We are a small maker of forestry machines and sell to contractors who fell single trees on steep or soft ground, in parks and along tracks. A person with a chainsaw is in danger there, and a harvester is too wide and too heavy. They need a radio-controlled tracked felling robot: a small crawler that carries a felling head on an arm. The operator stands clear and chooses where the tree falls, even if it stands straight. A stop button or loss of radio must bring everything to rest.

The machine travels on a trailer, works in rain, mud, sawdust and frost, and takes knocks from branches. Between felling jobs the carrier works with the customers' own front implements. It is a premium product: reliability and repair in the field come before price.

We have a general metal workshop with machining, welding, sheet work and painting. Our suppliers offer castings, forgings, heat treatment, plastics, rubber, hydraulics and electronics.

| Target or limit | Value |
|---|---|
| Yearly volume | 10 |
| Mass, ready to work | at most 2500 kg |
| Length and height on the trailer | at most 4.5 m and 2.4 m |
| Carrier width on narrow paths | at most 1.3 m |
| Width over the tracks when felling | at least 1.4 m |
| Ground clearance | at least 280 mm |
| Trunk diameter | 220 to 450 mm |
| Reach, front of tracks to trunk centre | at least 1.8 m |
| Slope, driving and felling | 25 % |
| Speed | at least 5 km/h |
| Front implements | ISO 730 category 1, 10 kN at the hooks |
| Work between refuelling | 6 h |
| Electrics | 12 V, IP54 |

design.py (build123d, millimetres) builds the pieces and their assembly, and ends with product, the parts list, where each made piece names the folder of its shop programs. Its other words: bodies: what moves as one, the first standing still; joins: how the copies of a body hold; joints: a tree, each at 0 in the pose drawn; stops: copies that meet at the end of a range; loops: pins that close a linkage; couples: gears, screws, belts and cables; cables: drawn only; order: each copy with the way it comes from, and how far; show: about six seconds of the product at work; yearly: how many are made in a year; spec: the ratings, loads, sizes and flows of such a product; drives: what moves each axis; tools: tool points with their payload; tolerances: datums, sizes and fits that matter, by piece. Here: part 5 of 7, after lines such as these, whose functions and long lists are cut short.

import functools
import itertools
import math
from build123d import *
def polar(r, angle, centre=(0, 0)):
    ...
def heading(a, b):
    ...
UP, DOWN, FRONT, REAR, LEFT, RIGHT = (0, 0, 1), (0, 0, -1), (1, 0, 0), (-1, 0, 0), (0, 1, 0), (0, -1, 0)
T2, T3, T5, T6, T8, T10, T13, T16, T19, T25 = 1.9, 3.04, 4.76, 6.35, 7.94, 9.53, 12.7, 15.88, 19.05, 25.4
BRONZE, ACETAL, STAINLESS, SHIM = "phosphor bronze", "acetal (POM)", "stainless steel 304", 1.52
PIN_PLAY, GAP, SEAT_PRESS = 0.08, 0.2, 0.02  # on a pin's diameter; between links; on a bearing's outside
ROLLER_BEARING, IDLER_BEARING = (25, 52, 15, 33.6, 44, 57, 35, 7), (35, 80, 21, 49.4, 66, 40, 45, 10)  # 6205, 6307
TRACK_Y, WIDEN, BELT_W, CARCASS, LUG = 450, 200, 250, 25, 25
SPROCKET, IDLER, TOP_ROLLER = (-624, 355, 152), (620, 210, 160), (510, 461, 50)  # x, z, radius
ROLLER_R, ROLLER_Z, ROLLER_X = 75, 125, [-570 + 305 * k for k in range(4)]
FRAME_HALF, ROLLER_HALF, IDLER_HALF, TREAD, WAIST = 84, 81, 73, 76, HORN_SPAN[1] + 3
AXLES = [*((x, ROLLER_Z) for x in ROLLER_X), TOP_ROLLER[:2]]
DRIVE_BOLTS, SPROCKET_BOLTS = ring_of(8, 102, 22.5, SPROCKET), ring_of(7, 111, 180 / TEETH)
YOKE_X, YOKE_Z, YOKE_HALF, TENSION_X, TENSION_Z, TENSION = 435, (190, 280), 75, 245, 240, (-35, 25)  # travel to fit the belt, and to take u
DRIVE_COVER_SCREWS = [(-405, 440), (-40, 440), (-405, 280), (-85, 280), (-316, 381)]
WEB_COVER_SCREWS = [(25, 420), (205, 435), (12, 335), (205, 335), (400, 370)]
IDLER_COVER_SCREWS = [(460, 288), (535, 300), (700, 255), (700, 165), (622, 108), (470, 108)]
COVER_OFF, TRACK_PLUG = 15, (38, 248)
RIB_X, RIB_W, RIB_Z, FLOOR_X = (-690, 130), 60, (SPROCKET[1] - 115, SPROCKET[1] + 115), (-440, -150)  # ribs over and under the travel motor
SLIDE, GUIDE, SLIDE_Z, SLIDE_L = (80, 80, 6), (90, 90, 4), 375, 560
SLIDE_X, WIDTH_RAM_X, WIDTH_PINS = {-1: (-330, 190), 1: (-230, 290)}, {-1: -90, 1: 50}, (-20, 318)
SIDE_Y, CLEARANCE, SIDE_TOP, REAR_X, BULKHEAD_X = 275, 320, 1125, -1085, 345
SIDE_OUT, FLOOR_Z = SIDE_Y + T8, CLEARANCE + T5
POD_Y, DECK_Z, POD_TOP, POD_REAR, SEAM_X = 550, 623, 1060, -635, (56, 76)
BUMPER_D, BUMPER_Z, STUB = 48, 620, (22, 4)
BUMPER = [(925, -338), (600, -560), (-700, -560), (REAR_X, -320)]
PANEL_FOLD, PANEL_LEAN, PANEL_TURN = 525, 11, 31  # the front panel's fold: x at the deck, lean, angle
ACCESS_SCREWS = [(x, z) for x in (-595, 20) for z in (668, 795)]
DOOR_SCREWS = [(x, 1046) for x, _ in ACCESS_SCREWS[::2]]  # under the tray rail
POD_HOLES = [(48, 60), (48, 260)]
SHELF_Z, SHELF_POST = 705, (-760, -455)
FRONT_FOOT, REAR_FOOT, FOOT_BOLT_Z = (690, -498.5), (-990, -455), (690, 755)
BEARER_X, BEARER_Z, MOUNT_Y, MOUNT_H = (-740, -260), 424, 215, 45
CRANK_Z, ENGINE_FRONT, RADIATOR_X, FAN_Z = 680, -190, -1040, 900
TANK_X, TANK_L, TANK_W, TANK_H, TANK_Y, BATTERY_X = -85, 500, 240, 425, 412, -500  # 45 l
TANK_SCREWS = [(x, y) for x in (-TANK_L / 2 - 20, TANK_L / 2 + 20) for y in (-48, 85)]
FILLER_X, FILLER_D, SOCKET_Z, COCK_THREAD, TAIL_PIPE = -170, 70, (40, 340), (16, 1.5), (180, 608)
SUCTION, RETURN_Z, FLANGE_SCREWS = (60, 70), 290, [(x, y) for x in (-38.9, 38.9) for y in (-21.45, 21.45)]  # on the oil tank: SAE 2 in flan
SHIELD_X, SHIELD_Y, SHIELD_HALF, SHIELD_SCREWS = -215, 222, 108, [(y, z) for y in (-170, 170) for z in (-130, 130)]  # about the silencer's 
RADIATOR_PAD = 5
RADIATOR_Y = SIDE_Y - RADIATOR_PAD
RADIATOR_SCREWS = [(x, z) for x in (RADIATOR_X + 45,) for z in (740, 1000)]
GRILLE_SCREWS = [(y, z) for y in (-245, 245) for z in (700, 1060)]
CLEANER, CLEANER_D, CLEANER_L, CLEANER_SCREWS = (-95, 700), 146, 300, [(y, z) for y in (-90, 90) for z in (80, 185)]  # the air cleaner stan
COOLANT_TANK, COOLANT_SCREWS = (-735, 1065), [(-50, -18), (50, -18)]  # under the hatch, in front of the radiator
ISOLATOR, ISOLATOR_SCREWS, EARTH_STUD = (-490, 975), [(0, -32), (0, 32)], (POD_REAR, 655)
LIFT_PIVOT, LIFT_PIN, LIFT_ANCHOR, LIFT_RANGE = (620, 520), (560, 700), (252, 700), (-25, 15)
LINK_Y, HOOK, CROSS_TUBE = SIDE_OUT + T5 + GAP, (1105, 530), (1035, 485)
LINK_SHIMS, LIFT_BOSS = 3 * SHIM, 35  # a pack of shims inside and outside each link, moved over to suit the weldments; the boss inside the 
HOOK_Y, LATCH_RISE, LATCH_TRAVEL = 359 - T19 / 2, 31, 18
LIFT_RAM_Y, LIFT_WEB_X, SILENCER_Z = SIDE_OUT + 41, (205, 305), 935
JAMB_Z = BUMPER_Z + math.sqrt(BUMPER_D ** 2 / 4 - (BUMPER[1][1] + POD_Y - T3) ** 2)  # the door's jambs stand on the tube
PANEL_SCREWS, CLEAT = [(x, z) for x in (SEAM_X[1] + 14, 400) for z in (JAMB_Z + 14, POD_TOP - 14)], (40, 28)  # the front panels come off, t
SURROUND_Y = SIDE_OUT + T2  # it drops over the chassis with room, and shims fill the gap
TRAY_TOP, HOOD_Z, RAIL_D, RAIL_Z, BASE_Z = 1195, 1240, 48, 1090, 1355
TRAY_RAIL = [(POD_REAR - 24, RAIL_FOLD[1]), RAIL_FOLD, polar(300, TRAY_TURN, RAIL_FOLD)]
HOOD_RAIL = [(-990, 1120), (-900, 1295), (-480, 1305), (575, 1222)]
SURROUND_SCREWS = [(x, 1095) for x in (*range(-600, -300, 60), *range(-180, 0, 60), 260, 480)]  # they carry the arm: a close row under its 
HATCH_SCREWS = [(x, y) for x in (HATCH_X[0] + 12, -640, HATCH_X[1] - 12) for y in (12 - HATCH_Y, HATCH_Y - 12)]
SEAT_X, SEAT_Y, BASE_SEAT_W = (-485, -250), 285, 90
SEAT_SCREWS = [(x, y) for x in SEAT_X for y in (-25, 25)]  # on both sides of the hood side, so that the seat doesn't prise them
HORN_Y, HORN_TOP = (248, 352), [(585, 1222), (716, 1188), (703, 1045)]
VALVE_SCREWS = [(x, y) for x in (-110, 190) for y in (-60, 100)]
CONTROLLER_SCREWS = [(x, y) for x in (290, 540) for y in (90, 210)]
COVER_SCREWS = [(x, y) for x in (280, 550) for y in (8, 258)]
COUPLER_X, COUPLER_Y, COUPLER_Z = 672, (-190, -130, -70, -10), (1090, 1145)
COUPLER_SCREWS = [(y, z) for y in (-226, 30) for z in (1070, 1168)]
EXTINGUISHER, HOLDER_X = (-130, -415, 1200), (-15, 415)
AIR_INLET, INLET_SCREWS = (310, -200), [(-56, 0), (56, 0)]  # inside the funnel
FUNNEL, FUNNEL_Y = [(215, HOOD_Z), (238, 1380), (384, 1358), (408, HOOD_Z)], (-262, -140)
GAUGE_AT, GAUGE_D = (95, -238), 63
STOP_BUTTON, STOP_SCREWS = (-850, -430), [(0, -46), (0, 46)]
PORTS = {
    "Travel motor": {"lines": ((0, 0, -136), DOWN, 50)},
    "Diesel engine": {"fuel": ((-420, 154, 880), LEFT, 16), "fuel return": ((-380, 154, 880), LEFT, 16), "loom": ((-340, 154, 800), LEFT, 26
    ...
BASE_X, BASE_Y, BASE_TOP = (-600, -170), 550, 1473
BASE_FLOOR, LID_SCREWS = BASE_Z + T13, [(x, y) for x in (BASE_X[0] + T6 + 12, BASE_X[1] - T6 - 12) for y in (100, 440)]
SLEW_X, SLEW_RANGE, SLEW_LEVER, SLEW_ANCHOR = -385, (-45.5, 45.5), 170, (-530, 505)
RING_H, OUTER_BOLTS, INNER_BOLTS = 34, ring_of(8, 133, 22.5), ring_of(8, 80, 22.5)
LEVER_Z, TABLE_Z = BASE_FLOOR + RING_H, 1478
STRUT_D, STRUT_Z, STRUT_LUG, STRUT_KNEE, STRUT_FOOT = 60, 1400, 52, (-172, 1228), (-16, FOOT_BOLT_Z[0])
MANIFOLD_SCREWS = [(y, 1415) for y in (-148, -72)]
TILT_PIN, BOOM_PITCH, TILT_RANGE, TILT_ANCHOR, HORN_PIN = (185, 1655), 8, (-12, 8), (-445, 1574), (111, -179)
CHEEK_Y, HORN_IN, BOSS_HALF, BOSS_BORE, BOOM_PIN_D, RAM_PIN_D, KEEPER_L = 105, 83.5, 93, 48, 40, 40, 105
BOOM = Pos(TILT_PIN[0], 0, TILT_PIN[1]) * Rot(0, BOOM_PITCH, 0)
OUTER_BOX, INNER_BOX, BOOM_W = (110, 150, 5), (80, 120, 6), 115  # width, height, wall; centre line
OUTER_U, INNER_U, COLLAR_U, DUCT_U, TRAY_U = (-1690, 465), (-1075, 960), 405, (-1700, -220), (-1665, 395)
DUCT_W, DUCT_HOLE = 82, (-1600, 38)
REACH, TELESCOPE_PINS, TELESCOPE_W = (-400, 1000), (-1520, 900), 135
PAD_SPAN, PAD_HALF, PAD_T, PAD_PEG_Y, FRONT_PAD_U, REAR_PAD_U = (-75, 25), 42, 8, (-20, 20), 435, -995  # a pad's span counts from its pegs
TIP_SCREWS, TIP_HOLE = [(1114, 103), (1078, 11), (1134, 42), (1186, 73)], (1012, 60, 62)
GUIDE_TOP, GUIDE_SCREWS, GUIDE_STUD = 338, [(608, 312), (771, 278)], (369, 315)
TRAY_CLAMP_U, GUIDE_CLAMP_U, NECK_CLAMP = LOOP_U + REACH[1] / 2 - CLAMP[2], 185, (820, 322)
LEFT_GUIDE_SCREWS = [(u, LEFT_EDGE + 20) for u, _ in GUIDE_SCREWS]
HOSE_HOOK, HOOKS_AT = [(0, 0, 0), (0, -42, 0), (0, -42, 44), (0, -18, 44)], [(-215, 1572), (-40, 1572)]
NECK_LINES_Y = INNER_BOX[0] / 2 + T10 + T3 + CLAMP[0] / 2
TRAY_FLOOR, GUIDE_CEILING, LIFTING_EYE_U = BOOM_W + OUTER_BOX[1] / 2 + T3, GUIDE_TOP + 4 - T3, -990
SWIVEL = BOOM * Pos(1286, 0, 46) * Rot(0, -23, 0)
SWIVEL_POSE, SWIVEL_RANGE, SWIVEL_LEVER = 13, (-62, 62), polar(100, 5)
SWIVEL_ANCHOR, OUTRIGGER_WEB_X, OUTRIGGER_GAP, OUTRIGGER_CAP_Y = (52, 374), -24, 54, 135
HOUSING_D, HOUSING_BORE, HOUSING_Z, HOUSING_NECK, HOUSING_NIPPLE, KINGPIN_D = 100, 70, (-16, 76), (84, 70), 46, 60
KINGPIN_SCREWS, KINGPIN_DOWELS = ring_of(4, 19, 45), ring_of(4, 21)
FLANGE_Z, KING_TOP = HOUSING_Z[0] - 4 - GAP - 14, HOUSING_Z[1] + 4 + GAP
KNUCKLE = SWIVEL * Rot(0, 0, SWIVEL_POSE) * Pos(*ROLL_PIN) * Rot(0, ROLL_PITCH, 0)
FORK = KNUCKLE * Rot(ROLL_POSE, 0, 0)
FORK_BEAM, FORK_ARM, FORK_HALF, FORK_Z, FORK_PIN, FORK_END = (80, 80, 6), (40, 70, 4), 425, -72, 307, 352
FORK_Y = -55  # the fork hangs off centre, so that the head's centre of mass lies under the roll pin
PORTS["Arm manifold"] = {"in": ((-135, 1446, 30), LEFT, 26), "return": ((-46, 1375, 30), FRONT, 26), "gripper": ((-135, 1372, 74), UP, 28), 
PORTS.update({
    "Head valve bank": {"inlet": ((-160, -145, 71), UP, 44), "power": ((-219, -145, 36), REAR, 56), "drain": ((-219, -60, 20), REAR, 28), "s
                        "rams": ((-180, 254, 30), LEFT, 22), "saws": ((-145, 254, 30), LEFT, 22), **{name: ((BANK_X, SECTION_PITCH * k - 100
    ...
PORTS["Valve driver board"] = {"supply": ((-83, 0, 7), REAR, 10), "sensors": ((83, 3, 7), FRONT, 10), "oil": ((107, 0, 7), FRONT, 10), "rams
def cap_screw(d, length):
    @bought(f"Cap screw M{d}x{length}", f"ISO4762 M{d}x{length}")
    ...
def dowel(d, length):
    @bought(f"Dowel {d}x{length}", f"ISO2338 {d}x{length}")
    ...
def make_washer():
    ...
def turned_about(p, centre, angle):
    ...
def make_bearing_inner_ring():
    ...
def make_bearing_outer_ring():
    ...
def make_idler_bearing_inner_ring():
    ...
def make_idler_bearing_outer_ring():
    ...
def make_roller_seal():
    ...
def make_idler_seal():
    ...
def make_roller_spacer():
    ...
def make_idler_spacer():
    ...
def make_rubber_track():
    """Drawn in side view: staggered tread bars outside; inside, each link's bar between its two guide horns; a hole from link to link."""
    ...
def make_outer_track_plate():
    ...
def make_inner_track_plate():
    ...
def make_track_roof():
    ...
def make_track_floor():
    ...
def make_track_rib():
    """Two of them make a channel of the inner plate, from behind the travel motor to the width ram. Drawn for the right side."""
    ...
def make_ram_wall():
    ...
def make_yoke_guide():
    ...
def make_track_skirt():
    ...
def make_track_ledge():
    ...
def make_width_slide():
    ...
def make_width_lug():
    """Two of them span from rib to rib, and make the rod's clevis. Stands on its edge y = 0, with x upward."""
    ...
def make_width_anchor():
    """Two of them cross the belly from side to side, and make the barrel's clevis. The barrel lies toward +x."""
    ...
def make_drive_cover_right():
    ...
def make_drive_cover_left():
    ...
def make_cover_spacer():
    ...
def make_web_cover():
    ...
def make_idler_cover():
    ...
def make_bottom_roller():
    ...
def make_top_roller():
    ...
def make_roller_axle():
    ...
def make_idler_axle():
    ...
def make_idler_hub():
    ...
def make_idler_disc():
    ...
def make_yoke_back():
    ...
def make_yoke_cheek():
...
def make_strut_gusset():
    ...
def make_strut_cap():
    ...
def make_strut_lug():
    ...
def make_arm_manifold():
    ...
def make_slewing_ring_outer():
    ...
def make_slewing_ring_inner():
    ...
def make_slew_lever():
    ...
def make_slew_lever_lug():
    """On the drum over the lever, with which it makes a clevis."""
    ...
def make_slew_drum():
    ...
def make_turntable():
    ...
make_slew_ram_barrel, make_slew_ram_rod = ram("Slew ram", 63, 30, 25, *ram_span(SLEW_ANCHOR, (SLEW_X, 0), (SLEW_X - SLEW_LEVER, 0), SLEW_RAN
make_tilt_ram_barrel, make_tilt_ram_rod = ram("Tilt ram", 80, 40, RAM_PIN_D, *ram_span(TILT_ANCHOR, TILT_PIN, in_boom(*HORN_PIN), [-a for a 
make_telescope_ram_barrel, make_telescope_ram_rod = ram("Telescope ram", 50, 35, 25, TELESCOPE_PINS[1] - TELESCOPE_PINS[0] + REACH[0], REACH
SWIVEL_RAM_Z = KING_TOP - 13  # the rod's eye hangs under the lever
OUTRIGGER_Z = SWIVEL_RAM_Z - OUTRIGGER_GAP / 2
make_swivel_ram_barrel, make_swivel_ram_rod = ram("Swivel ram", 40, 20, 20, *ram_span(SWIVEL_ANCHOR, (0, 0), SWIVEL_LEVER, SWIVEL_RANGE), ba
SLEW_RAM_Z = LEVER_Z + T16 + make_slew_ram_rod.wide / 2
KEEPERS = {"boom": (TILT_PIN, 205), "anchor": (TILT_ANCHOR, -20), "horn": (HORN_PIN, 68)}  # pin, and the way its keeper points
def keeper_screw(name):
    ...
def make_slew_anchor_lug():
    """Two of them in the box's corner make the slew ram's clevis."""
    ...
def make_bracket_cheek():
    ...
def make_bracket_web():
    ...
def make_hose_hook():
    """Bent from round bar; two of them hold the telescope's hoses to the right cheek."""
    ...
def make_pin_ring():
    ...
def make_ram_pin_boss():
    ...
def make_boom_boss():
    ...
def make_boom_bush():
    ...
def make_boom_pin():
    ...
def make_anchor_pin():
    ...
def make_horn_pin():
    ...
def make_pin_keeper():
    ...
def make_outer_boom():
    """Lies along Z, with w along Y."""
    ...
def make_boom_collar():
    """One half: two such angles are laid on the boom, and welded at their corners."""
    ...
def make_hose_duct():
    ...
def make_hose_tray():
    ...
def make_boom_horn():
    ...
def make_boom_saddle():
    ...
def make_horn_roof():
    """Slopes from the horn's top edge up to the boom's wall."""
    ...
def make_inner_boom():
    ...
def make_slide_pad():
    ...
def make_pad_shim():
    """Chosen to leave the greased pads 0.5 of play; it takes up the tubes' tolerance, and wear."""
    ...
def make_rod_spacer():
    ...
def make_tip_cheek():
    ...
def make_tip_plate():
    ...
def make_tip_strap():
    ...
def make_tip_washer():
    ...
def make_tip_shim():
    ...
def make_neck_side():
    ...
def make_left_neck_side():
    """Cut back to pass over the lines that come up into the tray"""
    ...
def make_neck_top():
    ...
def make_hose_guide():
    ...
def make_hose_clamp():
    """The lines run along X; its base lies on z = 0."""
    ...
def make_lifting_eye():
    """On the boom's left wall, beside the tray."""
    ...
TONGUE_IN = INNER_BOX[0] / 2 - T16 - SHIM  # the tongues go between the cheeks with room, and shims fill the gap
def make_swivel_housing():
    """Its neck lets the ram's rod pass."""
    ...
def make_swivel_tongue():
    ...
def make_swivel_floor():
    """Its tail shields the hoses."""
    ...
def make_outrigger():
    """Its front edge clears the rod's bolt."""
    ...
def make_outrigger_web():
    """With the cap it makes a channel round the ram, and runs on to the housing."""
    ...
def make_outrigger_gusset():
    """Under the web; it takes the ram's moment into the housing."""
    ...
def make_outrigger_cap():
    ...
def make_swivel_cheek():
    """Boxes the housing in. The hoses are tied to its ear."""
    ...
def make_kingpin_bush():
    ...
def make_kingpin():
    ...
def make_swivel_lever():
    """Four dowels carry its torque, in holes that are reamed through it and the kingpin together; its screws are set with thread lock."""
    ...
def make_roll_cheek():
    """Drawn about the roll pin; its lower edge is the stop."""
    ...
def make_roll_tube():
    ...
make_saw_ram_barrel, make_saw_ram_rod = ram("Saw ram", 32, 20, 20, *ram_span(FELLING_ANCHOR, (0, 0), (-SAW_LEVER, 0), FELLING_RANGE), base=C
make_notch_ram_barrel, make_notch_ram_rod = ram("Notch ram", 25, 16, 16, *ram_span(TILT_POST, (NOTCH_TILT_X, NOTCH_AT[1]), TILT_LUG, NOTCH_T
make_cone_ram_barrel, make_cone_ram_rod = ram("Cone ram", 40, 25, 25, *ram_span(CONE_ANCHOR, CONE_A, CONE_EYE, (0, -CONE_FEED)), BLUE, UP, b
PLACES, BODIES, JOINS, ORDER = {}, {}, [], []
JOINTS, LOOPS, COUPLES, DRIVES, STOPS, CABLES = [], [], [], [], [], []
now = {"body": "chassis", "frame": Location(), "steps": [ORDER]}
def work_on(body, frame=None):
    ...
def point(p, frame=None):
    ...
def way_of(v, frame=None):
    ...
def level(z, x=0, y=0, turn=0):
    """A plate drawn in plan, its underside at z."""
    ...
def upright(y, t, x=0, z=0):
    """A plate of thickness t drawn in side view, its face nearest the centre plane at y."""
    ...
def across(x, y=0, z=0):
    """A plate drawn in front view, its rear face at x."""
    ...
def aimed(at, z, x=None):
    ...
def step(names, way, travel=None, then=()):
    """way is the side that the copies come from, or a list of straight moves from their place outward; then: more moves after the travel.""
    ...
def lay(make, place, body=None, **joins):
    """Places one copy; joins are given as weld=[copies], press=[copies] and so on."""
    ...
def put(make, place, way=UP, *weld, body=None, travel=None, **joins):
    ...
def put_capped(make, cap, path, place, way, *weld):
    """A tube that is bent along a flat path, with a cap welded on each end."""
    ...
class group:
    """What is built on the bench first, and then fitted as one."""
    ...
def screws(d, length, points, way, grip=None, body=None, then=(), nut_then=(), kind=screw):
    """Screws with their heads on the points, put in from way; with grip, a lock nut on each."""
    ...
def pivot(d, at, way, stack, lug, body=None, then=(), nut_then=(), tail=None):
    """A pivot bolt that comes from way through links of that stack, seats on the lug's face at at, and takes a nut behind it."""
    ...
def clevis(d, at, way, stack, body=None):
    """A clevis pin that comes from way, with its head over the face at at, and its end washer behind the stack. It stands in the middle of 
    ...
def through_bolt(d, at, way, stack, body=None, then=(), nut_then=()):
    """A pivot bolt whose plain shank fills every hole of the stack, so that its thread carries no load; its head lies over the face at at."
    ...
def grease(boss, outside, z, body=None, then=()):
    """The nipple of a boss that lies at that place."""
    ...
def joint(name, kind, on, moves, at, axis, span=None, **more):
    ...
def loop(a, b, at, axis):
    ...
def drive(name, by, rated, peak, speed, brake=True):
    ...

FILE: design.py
def lay_ram(makers, a, b, axis, bodies, way, travel=None, twist=0):
    """A ram between the pins a and b; gives its two copies and how far it stands out."""
    out = math.dist(a, b) - makers[0].closed
    place = aimed(a, axis, Vector(*b) - Vector(*a))
    names = [lay(makers[0], place, bodies[0]), lay(makers[1], place * Pos(out, 0, 0) * Rot(twist, 0, 0), bodies[1])]
    step(names, way, travel)
    return names, out


def swing_ram(name, makers, a, b, axis, on, moves, way, travel=None):
    """A ram that swings on its pin a in one body and turns another by its pin b."""
    barrel, piston = f"{name} barrel", f"{name} rod"
    names, out = lay_ram(makers, a, b, axis, (barrel, piston), way, travel)
    joint(f"{name} swing", "hinge", on, barrel, a, axis)
    joint(f"{name} stroke", "slide", barrel, piston, b, Vector(*b) - Vector(*a), (-out, makers[0].stroke - out))
    loop(piston, moves, b, axis)
    return names


def pin_eye(make, at, way, bore, body=None):
    """The through bolt of a ram's eye that is centred on at, beside a boss with so long a bore."""
    through_bolt(make.pin, Vector(*at) + Vector(*way) * make.wide / 2, way, make.wide + bore, body)


def jaws(make, t):
    """Where the two lugs of a clevis begin, from the middle of a ram's eye."""
    return -make.wide / 2 - t, make.wide / 2


def fork_pin(kind, make, at, way, t, body=None):
    """The pin of a ram's eye that is centred on at, between two lugs of thickness t."""
    kind(make.pin, Vector(*at) + Vector(*way) * (make.wide / 2 + t), way, make.wide + 2 * t, body)


SIDES, ON_EDGE = {-1: "right", 1: "left"}, Rot(90, 0, 0)


def flat(s, z, t):
    """A plate drawn in plan for the right side, turned over for the left."""
    return level(z) if s < 0 else Location((0, 0, z + t), (180, 0, 0))


def foot_frames(s):
    """Upright planes of the front and the rear strut foot."""
    return [Location((FRONT_FOOT[0], -s * FRONT_FOOT[1], 0), (0, 0, -s * heading(*BUMPER[1::-1]))), Pos(REAR_FOOT[0], -s * REAR_FOOT[1], 0)]


def wheel(name, shell, axle, place, out, frame_body, discs=None):
    """A roller or idler with its axle, bearings, seals and spacers, built and packed with grease on the bench."""
    if discs:
        hub = put(shell, place, body=name)
        tread = [put(discs, place * Pos(0, 0, z), tuple(Vector(*out) * k), hub, body=name) for z, k in ((WAIST, 1), (-WAIST - T25, -1))][0]
        bearing, inner, outer, seal, spacer = IDLER_BEARING, make_idler_bearing_inner_ring, make_idler_bearing_outer_ring, make_idler_seal, make_idler_spacer
    else:
        hub = tread = put(shell, place, body=name)
        bearing, inner, outer, seal, spacer = ROLLER_BEARING, make_bearing_inner_ring, make_bearing_outer_ring, make_roller_seal, make_roller_spacer
    shaft, seat, wide = put(axle, place, out, body=frame_body), bearing[5], bearing[2]
    for k in (1, -1):
        end, way = place * Rot(90 - 90 * k, 0, 0), tuple(Vector(*out) * k)
        step([lay(inner, end * level(seat), frame_body, press=[shaft]), lay(outer, end * level(seat), name, press=[hub])], way, 60)
        put(seal, end * aimed((0, 0, seat + wide + 1 + bearing[7]), DOWN), way, body=name, travel=30, press=[hub])
        put(spacer, end * level(seat + wide), way, body=frame_body, travel=30)
    return tread


pod_faces = {}

with group("chassis"):
    belly = put(make_belly_plate, ON_EDGE)
    side = {s: put(make_chassis_side, upright(s * SIDE_Y, T8), (0, s, 0), belly) for s in SIDES}
    for s in SIDES:
        for off in jaws(make_width_ram_barrel, T13):
            put(make_width_anchor, aimed((WIDTH_RAM_X[s] + s * off, 0, FLOOR_Z), (s, 0, 0), (0, s, 0)), UP, belly, *side.values())
    for x in (*SLIDE_X[-1], *SLIDE_X[1]):
        put(make_width_guide, Pos(x, 0, SLIDE_Z) * ON_EDGE, LEFT, *side.values())
    bulkhead = put(make_bulkhead, across(BULKHEAD_X), UP, belly, *side.values())
    put(make_rear_wall, across(REAR_X), UP, belly, *side.values())
    put(make_bay_lintel, ON_EDGE, UP, *side.values())
    put(make_earth_stud, aimed((EARTH_STUD[0], -SIDE_Y, EARTH_STUD[1]), LEFT, FRONT), LEFT, side[-1], travel=60)
    for x in BEARER_X:
        put(make_engine_bearer, level(BEARER_Z, x), UP, *side.values())
    for s in SIDES:
        out = (0, s, 0)
        put(make_cheek_rib, upright(s * (SIDE_Y - T16), T16), FRONT, side[s])
        put(make_top_link_boss, aimed((842, s * (SIDE_Y - T16), 612), (0, -s, 0)), FRONT, f"Cheek rib-{1 + (s > 0)}")
        put(make_lift_boss, aimed((LIFT_PIVOT[0], s * SIDE_Y, LIFT_PIVOT[1]), (0, -s, 0)), FRONT, side[s])
        deck = put(make_side_deck, flat(s, DECK_Z - T5, T5), out, side[s])
        bumper = put_capped(make_bumper_tube, make_bumper_cap, BUMPER, Location((0, 0, BUMPER_Z), (90 + 90 * s, 0, 0)), out, deck)
        nose = Vector(BUMPER[0][0] - BUMPER[1][0], s * (BUMPER[1][1] - BUMPER[0][1])).normalized()
        put(make_tube_stub, aimed(Vector(BUMPER[0][0], -s * BUMPER[0][1], BUMPER_Z) + nose * T5, nose), FRONT, f"Bumper cap-{2 + s}")
        webs = [put(make_lift_anchor_web, across(x, s * LIFT_RAM_Y), UP, deck, side[s]) for x in LIFT_WEB_X]
        put(make_lift_anchor_lug, upright(s * (2 * LIFT_RAM_Y - SIDE_OUT), T10), UP, deck, *webs)
        post = put(make_shelf_post, level(DECK_Z, SHELF_POST[0], -s * SHELF_POST[1]), UP, deck)
        shelf = put(make_strut_shelf, flat(s, SHELF_Z, T8), UP, post, side[s])
        for bracket, frame, base in zip((make_front_strut_bracket, make_rear_strut_bracket), foot_frames(s), (bumper, shelf)):
            put(bracket, frame * Pos(0, T16 / 2, 0) * ON_EDGE, UP, base)
        put(make_tie_down_knob, level(BUMPER_Z + BUMPER_D / 2, 815, -s * bumper_y(815)), UP, bumper)
        put(make_rear_panel_right if s < 0 else make_rear_panel_left, Pos(), UP, side[s], deck, bumper)
        put(make_seam_post, upright(s * (POD_Y - 2 * T3), T3), UP, bumper)
        pod_front = Location((735, s * (SIDE_OUT + 135), DECK_Z + (T5 * math.sin(math.radians(PANEL_LEAN)) if s > 0 else 0)), (0, -PANEL_LEAN, 0)) * aimed((0, 0, 0), (-s, 0, 0), (0, -s, 0))
        put(make_pod_front, pod_front, UP, deck, side[s])
        put(make_panel_cleat, upright(s * (POD_Y - T3 - T6), T6, PANEL_SCREWS[2][0], JAMB_Z), UP, bumper)
        pod_faces[s] = pod_front * Pos(0, 0, T5) if s < 0 else pod_front * Pos(2 * POD_HOLES[0][0], 0, 0) * Rot(0, 180, 0)

# Three-point linkage
work_on("linkage")
with group("linkage", DOWN):
    cross = put(make_link_cross_tube, Pos(CROSS_TUBE[0], 0, CROSS_TUBE[1]) * ON_EDGE)
    for s in SIDES:
        link = put(make_lower_link, upright(s * LINK_Y, T19), (0, s, 0), cross)
        put(make_lift_pin, aimed((LIFT_PIN[0], s * LINK_Y, LIFT_PIN[1]), (0, s, 0)), (0, s, 0), link)
        spacer = put(make_hook_spacer, flat(-s, HOOK[1] - 52, T25), (0, s, 0), link)
        hook = put(make_catch_hook, upright(s * HOOK_Y, T19), (0, s, 0), spacer)
        latch = (HOOK[0] - 22.5, s * (HOOK_Y + T19 / 2), HOOK[1] + LATCH_RISE)
        step([lay(make_latch_case, Pos(*latch), weld=[hook]), lay(make_latch_bolt, Pos(*latch), f"{SIDES[s]} latch")], UP)
        joint(f"{SIDES[s]} latch", "slide", "linkage", f"{SIDES[s]} latch", latch, FRONT, (-LATCH_TRAVEL, 0))
joint("lift", "hinge", "chassis", "linkage", (LIFT_PIVOT[0], 0, LIFT_PIVOT[1]), LEFT, LIFT_RANGE)
for s, hand in SIDES.items():
    out, on_side = (0, s, 0), lambda p, y: (p[0], s * y, p[1])
    put(make_link_shim_pack, upright(s * SIDE_OUT, LINK_SHIMS, *LIFT_PIVOT), DOWN, body="chassis", travel=250)
    put(make_link_shim_pack, upright(s * (LINK_Y + T19 + GAP), LINK_SHIMS, *LIFT_PIVOT), out, body="chassis", travel=60)
    under_head = LINK_Y + T19 + LINK_SHIMS
    through_bolt(25, on_side(LIFT_PIVOT, under_head), out, under_head - SIDE_Y + LIFT_BOSS, "chassis")
    pins = [on_side(p, LIFT_RAM_Y) for p in (LIFT_ANCHOR, LIFT_PIN)]
    lift = swing_ram(f"{hand} lift ram", (make_lift_ram_barrel, make_lift_ram_rod), *pins, RIGHT, "chassis", "linkage", [(0, s * 45, 0), (0, 0, 700)])
    ORDER[-1]["turn"] = {"at": list(pins[1]), "axis": list(LEFT), "angle": 15}  # it swings down into its clevis
    clevis(25, on_side(LIFT_ANCHOR, 2 * LIFT_RAM_Y - SIDE_OUT + T10), out, T10 + make_lift_ram_barrel.wide + T8, "chassis")
    pin_end = LINK_Y + T19 + make_lift_ram_rod.wide
    put(make_end_washer, upright(s * pin_end, T5, *LIFT_PIN), out, travel=40)
    screws(12, 20, [on_side(LIFT_PIN, pin_end + T5)], out)
drive("lift", lift, 6000, 8000, 15)

# Tracks
for s, hand in SIDES.items():
    out, inward, track, yoke = (0, s, 0), (0, -s, 0), f"{hand} track", f"{hand} idler yoke"
    at = lambda x, z, off=0: (x, s * (TRACK_Y + off), z)
    axis_at = lambda x, z: aimed(at(x, z), out, (1, 0, 0))
    plate_at = lambda off, t, x=0, z=0: upright(s * (TRACK_Y + off), t, x, z)
    work_on(track)
    with group(track, out):
        with group(f"{track} frame"):
            inner = put(make_inner_track_plate, plate_at(-FRAME_HALF - T8, T8))
            for x in SLIDE_X[s]:
                put(make_width_slide, aimed(at(x, SLIDE_Z, -FRAME_HALF - T8), inward, (1, 0, 0)), inward, inner)
            ribs = [put(make_track_rib, Pos(*at(0, 0, -FRAME_HALF - T8)) * flat(s, z, T10), inward, inner) for z in (RIB_Z[0] - T10, RIB_Z[1])]
            for off in jaws(make_width_ram_rod, T13):
                put(make_width_lug, aimed(at(WIDTH_RAM_X[s] + s * off, SLIDE_Z, -FRAME_HALF - T8), (s, 0, 0), UP), inward, inner, *ribs)
            guide_z = (YOKE_Z[0] - 20.5, YOKE_Z[1] + 0.5)
            for z in guide_z:
                put(make_yoke_guide, plate_at(-FRAME_HALF, T8, YOKE_X - 10, z), out, inner)
            roof = put(make_track_roof, level(455, 0, s * TRACK_Y), out, inner)
            wall = put(make_ram_wall, across(TENSION_X - T13, s * TRACK_Y), out, inner, roof)
            floor = put(make_track_floor, level(RIB_Z[0] - T10, 0, s * TRACK_Y), out, inner)
            with group(f"{track} outer plate", out):
                outer = put(make_outer_track_plate, plate_at(FRAME_HALF, T8))
                for z in guide_z:
                    put(make_yoke_guide, plate_at(FRAME_HALF - T8, T8, YOKE_X - 10, z), inward, outer)
                for make, z in ((make_track_skirt, 70), (make_track_ledge, 196)):
                    put(make, Location(at(0, z + T6 * (s < 0), FRAME_HALF + T8), (90 - 90 * s, 0, 0)), out, outer)
            JOINS += [[outer, plate, "weld"] for plate in (roof, wall, floor)]
        tension = [lay(make_tension_ram_barrel, Pos(*at(TENSION_X, TENSION_Z))), lay(make_tension_ram_rod, Pos(*at(TENSION_X - TENSION[0], TENSION_Z)), yoke)]
        step(tension, DOWN)
        screws(16, 35, [at(TENSION_X - T13, TENSION_Z)], REAR)
        with group(yoke, FRONT):
            back = put(make_yoke_back, across(YOKE_X, s * TRACK_Y), body=yoke)
            for k, off in ((1, YOKE_HALF), (-1, -YOKE_HALF - T8)):
                put(make_yoke_cheek, plate_at(off, T8), (0, s * k, 0), back, body=yoke)
        screws(12, 35, [at(YOKE_X + T13, TENSION_Z)], FRONT, body=yoke)
        with group(f"{hand} idler", FRONT):
            idler = wheel(f"{hand} idler", make_idler_hub, make_idler_axle, axis_at(*IDLER[:2]), out, yoke, make_idler_disc)
        for k in (1, -1):
            screws(12, 25, [at(*IDLER[:2], k * (YOKE_HALF + T8))], (0, s * k, 0), body=yoke)
        wheels = []
        for n, (x, z) in enumerate(AXLES):
            name = f"{hand} roller {n + 1}"
            with group(name, DOWN if z == ROLLER_Z else UP):
                wheels.append((name, wheel(name, make_bottom_roller if z == ROLLER_Z else make_top_roller, make_roller_axle, axis_at(x, z), out, track)))
            joint(name, "hinge", track, name, at(x, z), LEFT)
        for k in (1, -1):
            step([lay(make_washer, aimed(at(x, z, k * (FRAME_HALF + T8)), (0, s * k, 0))) for x, z in AXLES], (0, s * k, 0), 20)
            screws(12, 30, [at(x, z, k * (FRAME_HALF + T8 + 2.5)) for x, z in AXLES], (0, s * k, 0))
        screws(16, 20, [at(*TRACK_PLUG, FRAME_HALF + T8)], out)
        hub_place = aimed(at(*SPROCKET[:2]), out, (1, 0, 0))
        motor = [lay(make_travel_motor, hub_place), lay(make_travel_hub, hub_place, f"{hand} sprocket")]
        with group(f"{hand} drive", [(0, s * 54, 0), (-400, 0, 250)]):
            step(motor, None)
            sprocket = put(make_sprocket, hub_place * Pos(0, 0, -T25 / 2), out, body=f"{hand} sprocket")
            screws(10, 40, [point((x, y, T25 / 2), hub_place) for x, y in SPROCKET_BOLTS], out, body=f"{hand} sprocket")
        screws(12, 25, [at(x, z, -FRAME_HALF - T8) for x, z in DRIVE_BOLTS], inward)
        belt = lay(make_rubber_track, Pos(0, s * TRACK_Y, 0) * ON_EDGE)
        now["steps"][-1].append({"put": [belt], "in_place": "wound"})
        step([lay(make_cover_spacer, aimed(at(x, z, FRAME_HALF + T8), out)) for x, z in DRIVE_COVER_SCREWS], out, 60)
        put(make_drive_cover_right if s < 0 else make_drive_cover_left, Pos(*at(0, 0, FRAME_HALF + T8)), out)
        screws(8, 25, [at(x, z, FRAME_HALF + T8 + COVER_OFF + T3) for x, z in DRIVE_COVER_SCREWS], out)
        put(make_web_cover, plate_at(FRAME_HALF + T8, T8), out)
        screws(16, 20, [at(x, z, FRAME_HALF + 2 * T8) for x, z in WEB_COVER_SCREWS], out)
        put(make_idler_cover, plate_at(FRAME_HALF + T8, T5), out)
        screws(8, 12, [at(x, z, FRAME_HALF + T8 + T5) for x, z in IDLER_COVER_SCREWS], out)
        pins = [(WIDTH_RAM_X[s], s * y, SLIDE_Z) for y in WIDTH_PINS]
        width, _ = lay_ram((make_width_ram_barrel, make_width_ram_rod), *pins, (s, 0, 0), ("chassis", track), inward)
        fork_pin(clevis, make_width_ram_rod, pins[1], REAR, T13)
    fork_pin(clevis, make_width_ram_barrel, pins[0], REAR, T13, "chassis")
    joint(f"{hand} width", "slide", "chassis", track, at(0, SLIDE_Z), out, (0, WIDEN))
    joint(f"{hand} tension", "slide", track, yoke, at(YOKE_X, TENSION_Z), FRONT, TENSION)
    joint(f"{hand} idler", "hinge", yoke, f"{hand} idler", at(*IDLER[:2]), LEFT)
    joint(f"{hand} sprocket", "hinge", track, f"{hand} sprocket", at(*SPROCKET[:2]), LEFT)
    for name, tread in [(f"{hand} idler", idler), *wheels]:
        COUPLES.append({"follows": name, "drive": f"{hand} sprocket", "between": [sprocket, tread], "belt": belt})
    drive(f"{hand} sprocket", motor, 1200, 1800, 600)
    drive(f"{hand} width", width, 15000, 25000, 40)
    drive(f"{hand} tension", tension, 15000, 25000, 10)

# Power pack and tanks
work_on("chassis")
step([lay(make_engine_mount, level(BEARER_Z + T13, x, y)) for x, y in ENGINE_FEET], UP, 100)
with group("power pack"):
    put(make_diesel_engine, Pos())
    put(make_pump_stack, Pos(ENGINE_FRONT + 30, 0, CRANK_Z), FRONT)
    screws(12, 35, [(ENGINE_FRONT + 46, y, z) for y, z in PUMP_SCREWS], FRONT)
screws(12, 25, [(x, y, MOUNT_TOP + 12) for x, y in ENGINE_FEET], UP)
put(make_silencer, Pos(BULKHEAD_X, 0, SILENCER_Z), UP)
screws(10, 20, [(BULKHEAD_X + T6, y, SILENCER_Z) for y in (-80, 80)], FRONT)
with group("heat shield", [(-205, 0, 0), (0, 0, 900)]):
    shield = put(make_heat_shield, Pos(BULKHEAD_X, 0, SILENCER_Z))
    floor = put(make_shield_floor, Pos(BULKHEAD_X, 0, SILENCER_Z), DOWN, shield)
    for s in SIDES:
        put(make_shield_end, upright(s * SHIELD_Y, T2, BULKHEAD_X, SILENCER_Z), (0, s, 0), shield, floor)
screws(8, 12, [(BULKHEAD_X - T2, y, SILENCER_Z + z) for y, z in SHIELD_SCREWS], REAR, then=[(-300, 0, 0), (0, 0, 900)])
put(make_air_cleaner, Pos(BULKHEAD_X + T6, *CLEANER), [(20, 0, 0), (0, 0, -70), (700, 0, 0)])
screws(8, 12, [(BULKHEAD_X + T6 + 6, CLEANER[0] + y, CLEANER[1] + z) for y, z in CLEANER_SCREWS], FRONT)
with group("cooler"):
    put(make_radiator, Pos())
    fan_place = across(RADIATOR_X + 160, 0, FAN_Z)
    fan = [lay(make_fan_motor, fan_place), lay(make_fan_wheel, fan_place, "fan")]
    step(fan, FRONT)
    screws(8, 16, [(RADIATOR_X + 166, y, FAN_Z) for y in (-235, 235)], FRONT)
joint("fan", "hinge", "chassis", "fan", (RADIATOR_X + 130, 0, FAN_Z), FRONT)
drive("fan", fan, 1.3, 2.5, 16800, False)
put(make_coolant_tank, Pos(COOLANT_TANK[0], SIDE_Y, COOLANT_TANK[1]), UP)
screws(8, 12, [(COOLANT_TANK[0] + x, SIDE_Y - 6, COOLANT_TANK[1] + z) for x, z in COOLANT_SCREWS], RIGHT, then=[(0, -120, 0), (0, 0, 600)])
put(make_grille, across(REAR_X - T3), REAR)
screws(8, 12, [(REAR_X - T3, y, z) for y, z in GRILLE_SCREWS], REAR)
for s, hand in SIDES.items():
    out, forward = (0, s, 0), way_of(UP, pod_faces[s])
    put(make_level_gauge if s < 0 else make_power_coupler, pod_faces[s], [(25, 0, 5), (60, 0, 250), (400, 0, 0)])
    screws(8, 25, [point((x, y, 14), pod_faces[s]) for x, y in POD_HOLES], forward)
    step([lay(make_radiator_pad, upright(s * RADIATOR_Y, RADIATOR_PAD, x, z)) for x, z in RADIATOR_SCREWS], UP, 450)
    screws(10, 30, [(x, s * SIDE_OUT, z) for x, z in RADIATOR_SCREWS], out)
    tank = Pos(TANK_X, s * TANK_Y, DECK_Z)
    with group(f"{hand} tank"):
        floor = put(make_tank_floor, tank * flat(-s, 0, T3))
        wall = put(make_tank_wall, tank * upright(8 + T3 - TANK_W / 2, T3), UP, floor)
        shell = put(make_oil_tank_shell if s < 0 else make_tank_shell, tank, UP, floor, wall)
        if s < 0:
            put(make_tank_baffle, tank * across(-60), REAR, floor, shell, travel=250)
        end = put(make_oil_tank_end if s < 0 else make_tank_end, tank * across(-TANK_L / 2), UP, floor, shell, wall)
        front = put(make_tank_front, tank * across(TANK_L / 2 - T3), UP, floor, shell, wall)
        for z in SOCKET_Z:
            put(make_tank_socket, tank * across(TANK_L / 2, 0, z), FRONT, front)
        neck = put(make_filler_neck, tank * level(TANK_H, FILLER_X), UP, shell)
        if s < 0:
            suction, back = tank * aimed((SUCTION[0], TANK_W / 2 - 8 + T13, SUCTION[1]), LEFT, FRONT), tank * aimed((-TANK_L / 2 - T13, 0, RETURN_Z), REAR, LEFT)
            put(make_tank_pad, suction * level(-T13, turn=90), LEFT, shell)
            put(make_tank_pad, back * level(-T13), REAR, end)
            put(make_return_filter, back, REAR)
            screws(12, 25, [point((x, y, 14), back) for x, y in FLANGE_SCREWS], REAR)
        step([lay(make_tank_cock, tank * across(TANK_L / 2 + 20, 0, z)) for z in SOCKET_Z], FRONT, 20)
    screws(8, 12, [point((x, s * y, T3), tank) for x, y in TANK_SCREWS[:2]], UP, then=[(0, 0, 60), (0, s * 600, 0)])
    screws(8, 12, [point((x, s * y, T3), tank) for x, y in TANK_SCREWS[2:]], UP)
    if s < 0:
        put(make_suction_valve, suction, [(0, 120, 0), (0, 0, 900)])
        screws(12, 25, [point((y, x, 14), suction) for x, y in FLANGE_SCREWS], LEFT, then=[(0, 120, 0), (0, 0, 900)])
    put(make_filler_cap, tank * level(TANK_H + 60, FILLER_X), UP, press=[neck])
    put(make_battery if s < 0 else make_power_box, level(DECK_Z, BATTERY_X, s * TANK_Y), [(0, 0, 25), (41, 0, 0), (0, s * 400, 0)])  # through the doorway
    screws(8, 16, [(BATTERY_X + x, s * TANK_Y + y, DECK_Z + 10) for x in (-70, 70) for y in (-100, 100)], UP)
    station = level(SHELF_Z + T8, STOP_BUTTON[0], -s * STOP_BUTTON[1])
    put(make_stop_button, station, UP)
    screws(6, 12, [point((x, y, 6), station) for x, y in STOP_SCREWS], UP)
plus = PORTS["Battery"]["plus"][0]
put(make_post_fuses, Pos(BATTERY_X + plus[0], plus[1] - TANK_Y, DECK_Z + plus[2] - 15), [(0, 0, 18), (0, -400, 0)], clamp=["Battery-1"])
put(make_isolator, across(POD_REAR + T3, *ISOLATOR), [(45, 0, 0), (0, 0, 500)])
screws(6, 12, [(POD_REAR, ISOLATOR[0] + y, ISOLATOR[1] + z) for y, z in ISOLATOR_SCREWS], REAR)

# Top surround and deck
with group("top surround"):
    hood = put(make_hood, Pos())
    inner_cheeks = []
    for s in SIDES:
        out = (0, s, 0)
        hood_side = put(make_hood_side, upright(s * SURROUND_Y, T5), out, hood)
        tray = put(make_tray_floor, flat(s, POD_TOP, T3), DOWN, hood_side)
        put(make_panel_cleat, upright(s * (POD_Y - T3 - T6), T6, PANEL_SCREWS[3][0], POD_TOP) * Rot(0, 0, 180), DOWN, tray)
        put_capped(make_hood_rail, make_hood_rail_cap, HOOD_RAIL, Pos(0, s * (SURROUND_Y + T5 + 30), 0) * ON_EDGE, out, hood_side)
        put(make_base_seat, Pos(0, s * SEAT_Y, 0) * flat(-s, BASE_Z - T13, T13), UP, hood_side)
        cap = put(make_horn_cap, Pos(0, s * sum(HORN_Y) / 2, 0) * ON_EDGE, FRONT, hood_side)
        inner_cheeks.append(put(make_horn_cheek, upright(s * (HORN_Y[0] - T5), T5), DOWN, cap))
        cheek = put(make_horn_cheek, upright(s * HORN_Y[1], T5), UP, cap)
        put(make_tube_stub, aimed((690, s * (HORN_Y[1] + T5), 1040), out), out, cheek)
        tray_wall = put(make_tray_wall_right if s < 0 else make_tray_wall_left, Pos(), out, tray, hood_side)
        put_capped(make_tray_rail, make_tray_rail_cap, TRAY_RAIL, Location((0, 0, RAIL_Z), (90 + 90 * s, 0, 0)), out, tray_wall)
    put(make_coupler_plate, across(COUPLER_X), DOWN, *inner_cheeks)
    funnel = [put(make_funnel_back, Pos(a[0], 0, a[1]) * Rot(0, -heading(a, b), 0), UP, hood) for a, b in (FUNNEL[:2], FUNNEL[2:])]
    for y in (FUNNEL_Y[0], FUNNEL_Y[1] + T2):
        put(make_air_funnel, upright(y, T2), UP, hood, *funnel)
for s in SIDES:
    out = (0, s, 0)
    for x, z in SURROUND_SCREWS:
        put(make_surround_shim, upright(s * SIDE_OUT, T2, x, z), [(0, 0, -70), (-450 - x, 0, 0), (0, s * 600, 0)])  # through the doorway
    out_of_tray = [(0, s * 60, 0), (0, 0, 400)]
    step([lay(make_washer, aimed((x, s * (SURROUND_Y + T5), z), out)) for x, z in SURROUND_SCREWS], out, 20, out_of_tray)
    screws(12, 20, [(x, s * (SURROUND_Y + T5 + 2.5), z) for x, z in SURROUND_SCREWS], out, then=out_of_tray)
    put(make_side_door, upright(s * (POD_Y - T3), T3), out)
    screws(6, 12, [(x, s * POD_Y, z) for x, z in DOOR_SCREWS], out)
    put(make_access_plate, upright(s * POD_Y, T2), out)
    screws(6, 12, [(x, s * (POD_Y + T2), z) for x, z in ACCESS_SCREWS], out)
    put(make_front_panel_right if s < 0 else make_front_panel_left, Pos(), (*polar(1, 180 - s * PANEL_TURN), 0), travel=700)
    screws(6, 12, [(x, s * POD_Y, z) for x, z in PANEL_SCREWS], out)
put(make_engine_hatch, level(HOOD_Z), [(0, 0, 5), (-900, 0, 0)])
screws(6, 12, [(x, y, HOOD_Z + T3) for x, y in HATCH_SCREWS], UP)
put(make_antenna, level(POD_TOP + T3, EXTINGUISHER[0] + HOLDER_X[1], -EXTINGUISHER[1]), UP)
put(make_pressure_gauge, level(HOOD_Z, *GAUGE_AT, -50), travel=200)
put(make_air_inlet, level(HOOD_Z, *AIR_INLET), UP)
screws(6, 12, [(AIR_INLET[0] + x, AIR_INLET[1] + y, HOOD_Z + 6) for x, y in INLET_SCREWS], UP)
put(make_multicoupler, across(COUPLER_X + T5), FRONT, travel=400)
screws(8, 16, [(COUPLER_X + T5 + 8, y, z) for y, z in COUPLER_SCREWS], FRONT)
put(make_fire_extinguisher, Pos(*EXTINGUISHER), UP)
screws(6, 12, [(EXTINGUISHER[0] + x, EXTINGUISHER[1], POD_TOP + T3 + 4) for x in HOLDER_X], UP)
put(make_deck_valve_bank, level(HOOD_Z), UP)
put(make_mobile_controller, level(HOOD_Z), UP)

screws(6, 12, [(x, y, HOOD_Z + 6) for x, y in VALVE_SCREWS + CONTROLLER_SCREWS], UP)
put(make_controller_cover, Pos(), UP)
screws(6, 12, [(x, y, HOOD_Z + T2) for x, y in COVER_SCREWS], UP)


def keep_pin(make, name, y, body):
    """A pin from the side of y, with its keeper screwed to it and to the plate there."""
    ((x, z), angle), (x1, z1), out = KEEPERS[name], keeper_screw(name), LEFT if y > 0 else RIGHT
    with group(f"{name} pin", out, 2 * abs(y) + 20):
        put(make, aimed((x, y, z), out), body=body)
        put(make_pin_keeper, upright(y, T6, x, z) * Rot(0, 0, angle), out, body=body)
        screws(12, 20, [(x, y + out[1] * T6, z)], out, body=body)
    screws(12, 16, [(x1, y + out[1] * T6, z1)], out, body=body)


def along_boom(y=0, w=BOOM_W):
    return aimed((0, y, w), FRONT, LEFT)


def pad_places(box, u, off):
    """A place on each wall of a box, off outside it and facing outward."""
    return [(Vector(u, 0, BOOM_W) + Vector(*way) * (size / 2 + off), way) for way, size in ((UP, box[1]), (DOWN, box[1]), (LEFT, box[0]), (RIGHT, box[0]))]


# Arm base and slew bracket
work_on("chassis", Location())
with group("arm base", [(0, 0, 25), (40, 0, 25), (170, 0, 20), (0, 0, 900)]):
    with group("base box"):
        floor = put(make_base_floor, level(BASE_Z))
        walls = [put(make_base_wall, across(x), way, floor) for x, way in ((BASE_X[1] - T6, FRONT), (BASE_X[0], REAR))]
        for x, y in LID_SCREWS:
            for s in SIDES:
                put(make_lid_tab, level(BASE_TOP - T8, x, s * y), UP, walls[x < SLEW_X])
        for s in SIDES:
            out = (0, s, 0)
            base_end = put(make_base_end, upright(s * (BASE_Y - T6), T6), out, floor, *walls)
            struts = [put(make_front_strut_right if s < 0 else make_front_strut_left, Pos(), FRONT, walls[0]), put(make_rear_strut, Pos(0, -(s + 1) * REAR_FOOT[1], 0), REAR, walls[1], floor)]
            put(make_strut_gusset, flat(s, STRUT_Z - T6 / 2, T6), UP, walls[0], struts[0])
            ends = [(STRUT_FOOT, heading(STRUT_FOOT, STRUT_KNEE)), ((0, FOOT_BOLT_Z[1]), 90)]
            for strut, frame, (bolt, lean) in zip(struts, foot_frames(s), ends):
                a, z = polar(STRUT_LUG, lean, bolt)
                end = frame * Pos(a, 0, z) * Rot(0, 90 - lean, 0)
                cap = put(make_strut_cap, end * level(-T6), DOWN, strut)
                put(make_strut_lug, end * upright(s * T16 / 2, T10), DOWN, cap)
        anchor_z = (SLEW_RAM_Z - make_slew_ram_barrel.wide / 2 - T10, SLEW_RAM_Z + make_slew_ram_barrel.wide / 2)
        for z in anchor_z:
            put(make_slew_anchor_lug, level(z), UP, walls[1], base_end)
    put(make_arm_manifold, across(BASE_X[1]), FRONT)
    screws(8, 50, [(BASE_X[1] + 40, y, z) for y, z in MANIFOLD_SCREWS], FRONT, kind=cap_screw)
    ring_place = level(BASE_FLOOR, SLEW_X)
    step([lay(make_slewing_ring_outer, ring_place), lay(make_slewing_ring_inner, ring_place, "bracket")], UP)
    screws(16, 35, [(SLEW_X + x, y, BASE_Z) for x, y in OUTER_BOLTS], DOWN)
    with group("slew unit", [(0, -56, 0), (0, 0, 1), (10, 0, 0), (6, 0, 20), (0, 0, 600)]):
        work_on("bracket")
        lug_z = SLEW_RAM_Z + make_slew_ram_rod.wide / 2
        with group("slew bracket"):
            lever = put(make_slew_lever, level(LEVER_Z, SLEW_X))
            drum = put(make_slew_drum, level(LEVER_Z + T16, SLEW_X), UP, lever)
            put(make_slew_lever_lug, level(lug_z, SLEW_X), REAR, drum)
            table = put(make_turntable, level(TABLE_Z, SLEW_X), UP, drum)
            cheeks = [put(make_bracket_cheek, upright(s * CHEEK_Y, T10), UP, table) for s in SIDES]
            put(make_bracket_web, level(1618), UP, *cheeks)
            for x, z in HOOKS_AT:
                put(make_hose_hook, Pos(x, -CHEEK_Y - T10, z), RIGHT, cheeks[0], travel=100)
            for s, cheek in zip(SIDES, cheeks):
                for make, (x, z) in ((make_pin_ring, TILT_PIN), (make_ram_pin_boss, TILT_ANCHOR)):
                    put(make, aimed((x, s * (CHEEK_Y + T10), z), (0, -s, 0)), (0, s, 0), cheek)
        joint("slew", "hinge", "chassis", "bracket", (SLEW_X, 0, LEVER_Z), UP, SLEW_RANGE, after={f"{hand} width": WIDEN for hand in SIDES.values()})
        pins = [(*SLEW_ANCHOR, SLEW_RAM_Z), (SLEW_X - SLEW_LEVER, 0, SLEW_RAM_Z)]
        drive("slew", swing_ram("slew ram", (make_slew_ram_barrel, make_slew_ram_rod), *pins, UP, "chassis", "bracket", REAR), 4200, 5300, 12)
        clevis(25, (*pins[1][:2], lug_z + T10), UP, lug_z + T10 - LEVER_Z)
    screws(16, 45, [(SLEW_X + x, y, BASE_FLOOR + 2) for x, y in INNER_BOLTS], DOWN)
    clevis(25, (*SLEW_ANCHOR, anchor_z[1] + T10), UP, anchor_z[1] + T10 - anchor_z[0], "chassis")
work_on("chassis")
screws(12, 25, [(x, s * (SEAT_Y + y), BASE_FLOOR) for x, y in SEAT_SCREWS for s in SIDES], UP, then=[(30, 0, 0), (0, 0, 900)])
for s in SIDES:
    for frame, (a, z) in zip(foot_frames(s), (STRUT_FOOT, (0, FOOT_BOLT_Z[1]))):
        screws(16, 35, [point((a, s * (T16 / 2 + T10), z), frame)], way_of((0, s, 0), frame))
    lid = level(BASE_TOP, SLEW_X, 0, 90 - 90 * s)
    put(make_base_lid, lid, (0, s, 0))
    screws(6, 12, [point((x - SLEW_X, y, T3), lid) for x, y in LID_SCREWS], UP)
tilt_pins = [(x, 0, z) for x, z in (TILT_ANCHOR, in_boom(*HORN_PIN))]
drive("tilt", swing_ram("tilt ram", (make_tilt_ram_barrel, make_tilt_ram_rod), *tilt_pins, RIGHT, "bracket", "boom", FRONT), 12000, 15500, 5)
keep_pin(make_anchor_pin, "anchor", CHEEK_Y + T10, "bracket")

# Boom
work_on("boom", BOOM)
with group("boom", [(300, 0, 200)]):
    with group("outer boom"):
        box = put(make_outer_boom, along_boom())
        for k in (1, -1):
            put(make_boom_collar, along_boom() * Rot(0, 0, 90 - 90 * k), (0, k, k), box)
        put(make_hose_duct, along_boom(-OUTER_BOX[0] / 2 - 20, DUCT_W), RIGHT, box)
        tray = put(make_hose_tray, Pos(), UP, box)
        put(make_hose_clamp, level(TRAY_FLOOR, TRAY_CLAMP_U), UP, tray)
        put(make_lifting_eye, upright(OUTER_BOX[0] / 2, T8, LIFTING_EYE_U), LEFT, box)
        saddle = put(make_boom_saddle, level(BOOM_W - OUTER_BOX[1] / 2 - T10), DOWN, box)
        boss_place = aimed((0, -BOSS_HALF, 0), LEFT, REAR)
        boss = put(make_boom_boss, boss_place, DOWN, box)
        for s in SIDES:
            out = (0, s, 0)
            horn = put(make_boom_horn, upright(s * HORN_IN, T10), out, saddle, boss)
            put(make_horn_roof, aimed((0, s * 89, 60), (0, -48, -s * 34), (1, 0, 0)) * Pos(0, 0, -T5 * (s > 0)), out, horn, box)
            put(make_ram_pin_boss, aimed((HORN_PIN[0], s * (HORN_IN + T10), HORN_PIN[1]), (0, -s, 0)), out, horn)
    grease(boss_place, 80, BOSS_HALF)
    for s in SIDES:
        put(make_boom_bush, aimed((0, s * BOSS_HALF, 0), (0, s, 0)), (0, s, 0), press=[boss], travel=60)
        screws(10, 20, [(u, s * OUTER_BOX[0] / 2, BOOM_W + OUTER_BOX[1] / 2 + 21) for u in (TRAY_U[0] + 25, TRAY_U[1] - 25) if s < 0 or u < TRAY_CLAMP_U], (0, s, 0), grip=T3)
keep_pin(make_horn_pin, "horn", -HORN_IN - T10, "boom")
work_on("bracket", Location())
keep_pin(make_boom_pin, "boom", -CHEEK_Y - T10, "bracket")
joint("tilt", "hinge", "bracket", "boom", (TILT_PIN[0], 0, TILT_PIN[1]), LEFT, TILT_RANGE)

work_on("inner boom", BOOM)
with group("inner boom", FRONT):
    with group("inner box"):
        box = put(make_inner_boom, along_boom())
        cheeks = [put(make_tip_cheek, upright(s * INNER_BOX[0] / 2, T10), (0, s, 0), box) for s in SIDES]
        necks = [put(make, upright(s * (INNER_BOX[0] / 2 + T10), T3), (0, s, 0), cheek) for s, make, cheek in zip(SIDES, (make_neck_side, make_left_neck_side), cheeks)]
        put(make_neck_top, ON_EDGE, UP, *necks)
        put(make_hose_clamp, aimed((NECK_CLAMP[0], NECK_LINES_Y, NECK_CLAMP[1]), DOWN, FRONT), LEFT, necks[1])
    for at, way in pad_places(INNER_BOX, REAR_PAD_U, 0):
        seat = aimed(at, way, FRONT)
        step([lay(dowel(12, 12), seat * Pos(0, y, -INNER_BOX[2]), press=[box]) for y in PAD_PEG_Y], way, 20)
        put(make_pad_shim, seat, way, travel=20)
        put(make_slide_pad, seat * level(SHIM), way, travel=20)
pins = [(u, 0, TELESCOPE_W) for u in TELESCOPE_PINS]
put(make_rod_spacer, level(BOOM_W - INNER_BOX[1] / 2 + INNER_BOX[2], pins[1][0]), REAR, travel=2800)
telescope, _ = lay_ram((make_telescope_ram_barrel, make_telescope_ram_rod), *pins, LEFT, ("boom", "inner boom"), REAR, 2800, 90)
pivot(25, (pins[0][0], OUTER_BOX[0] / 2 - OUTER_BOX[2], TELESCOPE_W), RIGHT, OUTER_BOX[0] - OUTER_BOX[2] - GAP, OUTER_BOX[2], "boom")
pivot(25, (pins[1][0], 0, BOOM_W + INNER_BOX[1] / 2 - INNER_BOX[2]), DOWN, INNER_BOX[1] - INNER_BOX[2] - GAP, INNER_BOX[2], nut_then=[(-250, 0, 30), (0, 0, 400)])
for at, way in pad_places(OUTER_BOX, FRONT_PAD_U, -OUTER_BOX[2]):
    seat = aimed(at, -Vector(*way), FRONT)
    put(make_pad_shim, seat, FRONT, body="boom", travel=120)
    put(make_slide_pad, seat * level(SHIM), FRONT, body="boom", travel=120)
    screws(12, 16, [point((0, y, -OUTER_BOX[2] - T5), seat) for y in PAD_PEG_Y], way, body="boom")  # their tips are the pad's pegs
joint("telescope", "slide", "boom", "inner boom", (0, 0, BOOM_W), FRONT, REACH, after={"tilt": -8})
drive("telescope", telescope, 15000, 20000, 150)
with group("hose guide"):
    guide = put(make_hose_guide, Pos())
    put(make_hose_clamp, aimed((GUIDE_CLAMP_U, 0, GUIDE_CEILING), DOWN, FRONT), DOWN, guide)
skin = INNER_BOX[0] / 2 + T10 + 2 * T3
for s, points in zip(SIDES, (GUIDE_SCREWS, LEFT_GUIDE_SCREWS)):
    screws(10, 20, [(u, s * skin, w) for u, w in points], (0, s, 0), grip=2 * T3, nut_then=[(0, -s * 10, 0), (-60, 0, 0), (0, 0, -55), (0, 400, 0)])
screws(10, 20, [(GUIDE_STUD[0], -skin, GUIDE_STUD[1])], RIGHT, grip=T3, nut_then=[(0, 400, 0)])

# Swivel and fork
work_on("inner boom", SWIVEL)
with group("swivel", FRONT):
    with group("swivel housing"):
        housing = put(make_swivel_housing, level(HOUSING_Z[0], turn=-30))
        floor = put(make_swivel_floor, level(HOUSING_Z[0]), DOWN, housing)
        for s in SIDES:
            put(make_swivel_tongue, upright(s * TONGUE_IN, T16), REAR, housing, floor)
        put(make_swivel_cheek, upright(-HOUSING_D / 2, T6), RIGHT, housing, floor)
        outrigger = put(make_outrigger, level(OUTRIGGER_Z - T8), LEFT, housing)
        put(make_outrigger_gusset, across(OUTRIGGER_WEB_X, 0, OUTRIGGER_Z - T8), LEFT, outrigger, housing)
        web = put(make_outrigger_web, across(OUTRIGGER_WEB_X, 0, OUTRIGGER_Z), UP, outrigger, housing)
        put(make_outrigger_cap, level(OUTRIGGER_Z + make_swivel_ram_barrel.wide), UP, web)
    for z, way in zip(HOUSING_Z, (DOWN, UP)):
        put(make_kingpin_bush, aimed((0, 0, z), way), way, press=[housing], travel=50)
    grease(level(HOUSING_Z[0], turn=-30), HOUSING_D, HOUSING_NIPPLE)
    with group("knuckle", DOWN):
        kingpin = put(make_kingpin, Rot(0, 0, SWIVEL_POSE), body="knuckle")
        work_on("knuckle", KNUCKLE)
        roll_cheeks = [put(make_roll_cheek, upright(s * 25, T10), DOWN, kingpin) for s in SIDES]
        roll_place = aimed((GAP - FORK_BEAM[0] / 2, 0, 0), FRONT, RIGHT)
        put(make_roll_tube, roll_place, DOWN, *roll_cheeks)
        grease(roll_place, 50, FORK_BEAM[0] / 2 - GAP)
    lever_pin = turned_about(SWIVEL_LEVER, (0, 0), SWIVEL_POSE)
    lever = put(make_swivel_lever, level(KING_TOP, turn=SWIVEL_POSE), body="knuckle")
    screws(12, 35, [(*turned_about(p, (0, 0), SWIVEL_POSE), KING_TOP + T16) for p in KINGPIN_SCREWS], UP)
    step([lay(dowel(10, 20), level(KING_TOP - 10, *turned_about(p, (0, 0), SWIVEL_POSE)), press=[kingpin, lever]) for p in KINGPIN_DOWELS], UP, 45)
    joint("swivel", "hinge", "inner boom", "knuckle", (0, 0, 0), UP, [a - SWIVEL_POSE for a in SWIVEL_RANGE], after={"telescope": 300})
    pins = [(*SWIVEL_ANCHOR, SWIVEL_RAM_Z), (*lever_pin, SWIVEL_RAM_Z)]
    drive("swivel", swing_ram("swivel ram", (make_swivel_ram_barrel, make_swivel_ram_rod), *pins, UP, "inner boom", "knuckle", FRONT), 400, 800, 30)
    fork_pin(through_bolt, make_swivel_ram_barrel, pins[0], DOWN, T8, "inner boom")
    pin_eye(make_swivel_ram_rod, pins[1], DOWN, T16)
work_on("inner boom", BOOM)
for s in SIDES:
    out, y = (0, s, 0), INNER_BOX[0] / 2 + T10
    put(make_tip_shim, upright(s * (INNER_BOX[0] / 2 - SHIM), SHIM), UP, travel=200)
    put(make_tip_plate, upright(s * y, T10), out)
    put(make_tip_strap, upright(s * (y + T10), T6), out)
    put(make_tip_washer, upright(s * (y + T10), T6, *TIP_SCREWS[2]), out)
    screws(16, 45, [(u, s * (y + T10 + T6), w) for u, w in TIP_SCREWS[:3]], out)
    screws(16, 45, [(TIP_SCREWS[3][0], s * (y + T10), TIP_SCREWS[3][1])], out)

work_on("fork", FORK * Pos(0, FORK_Y, 0))
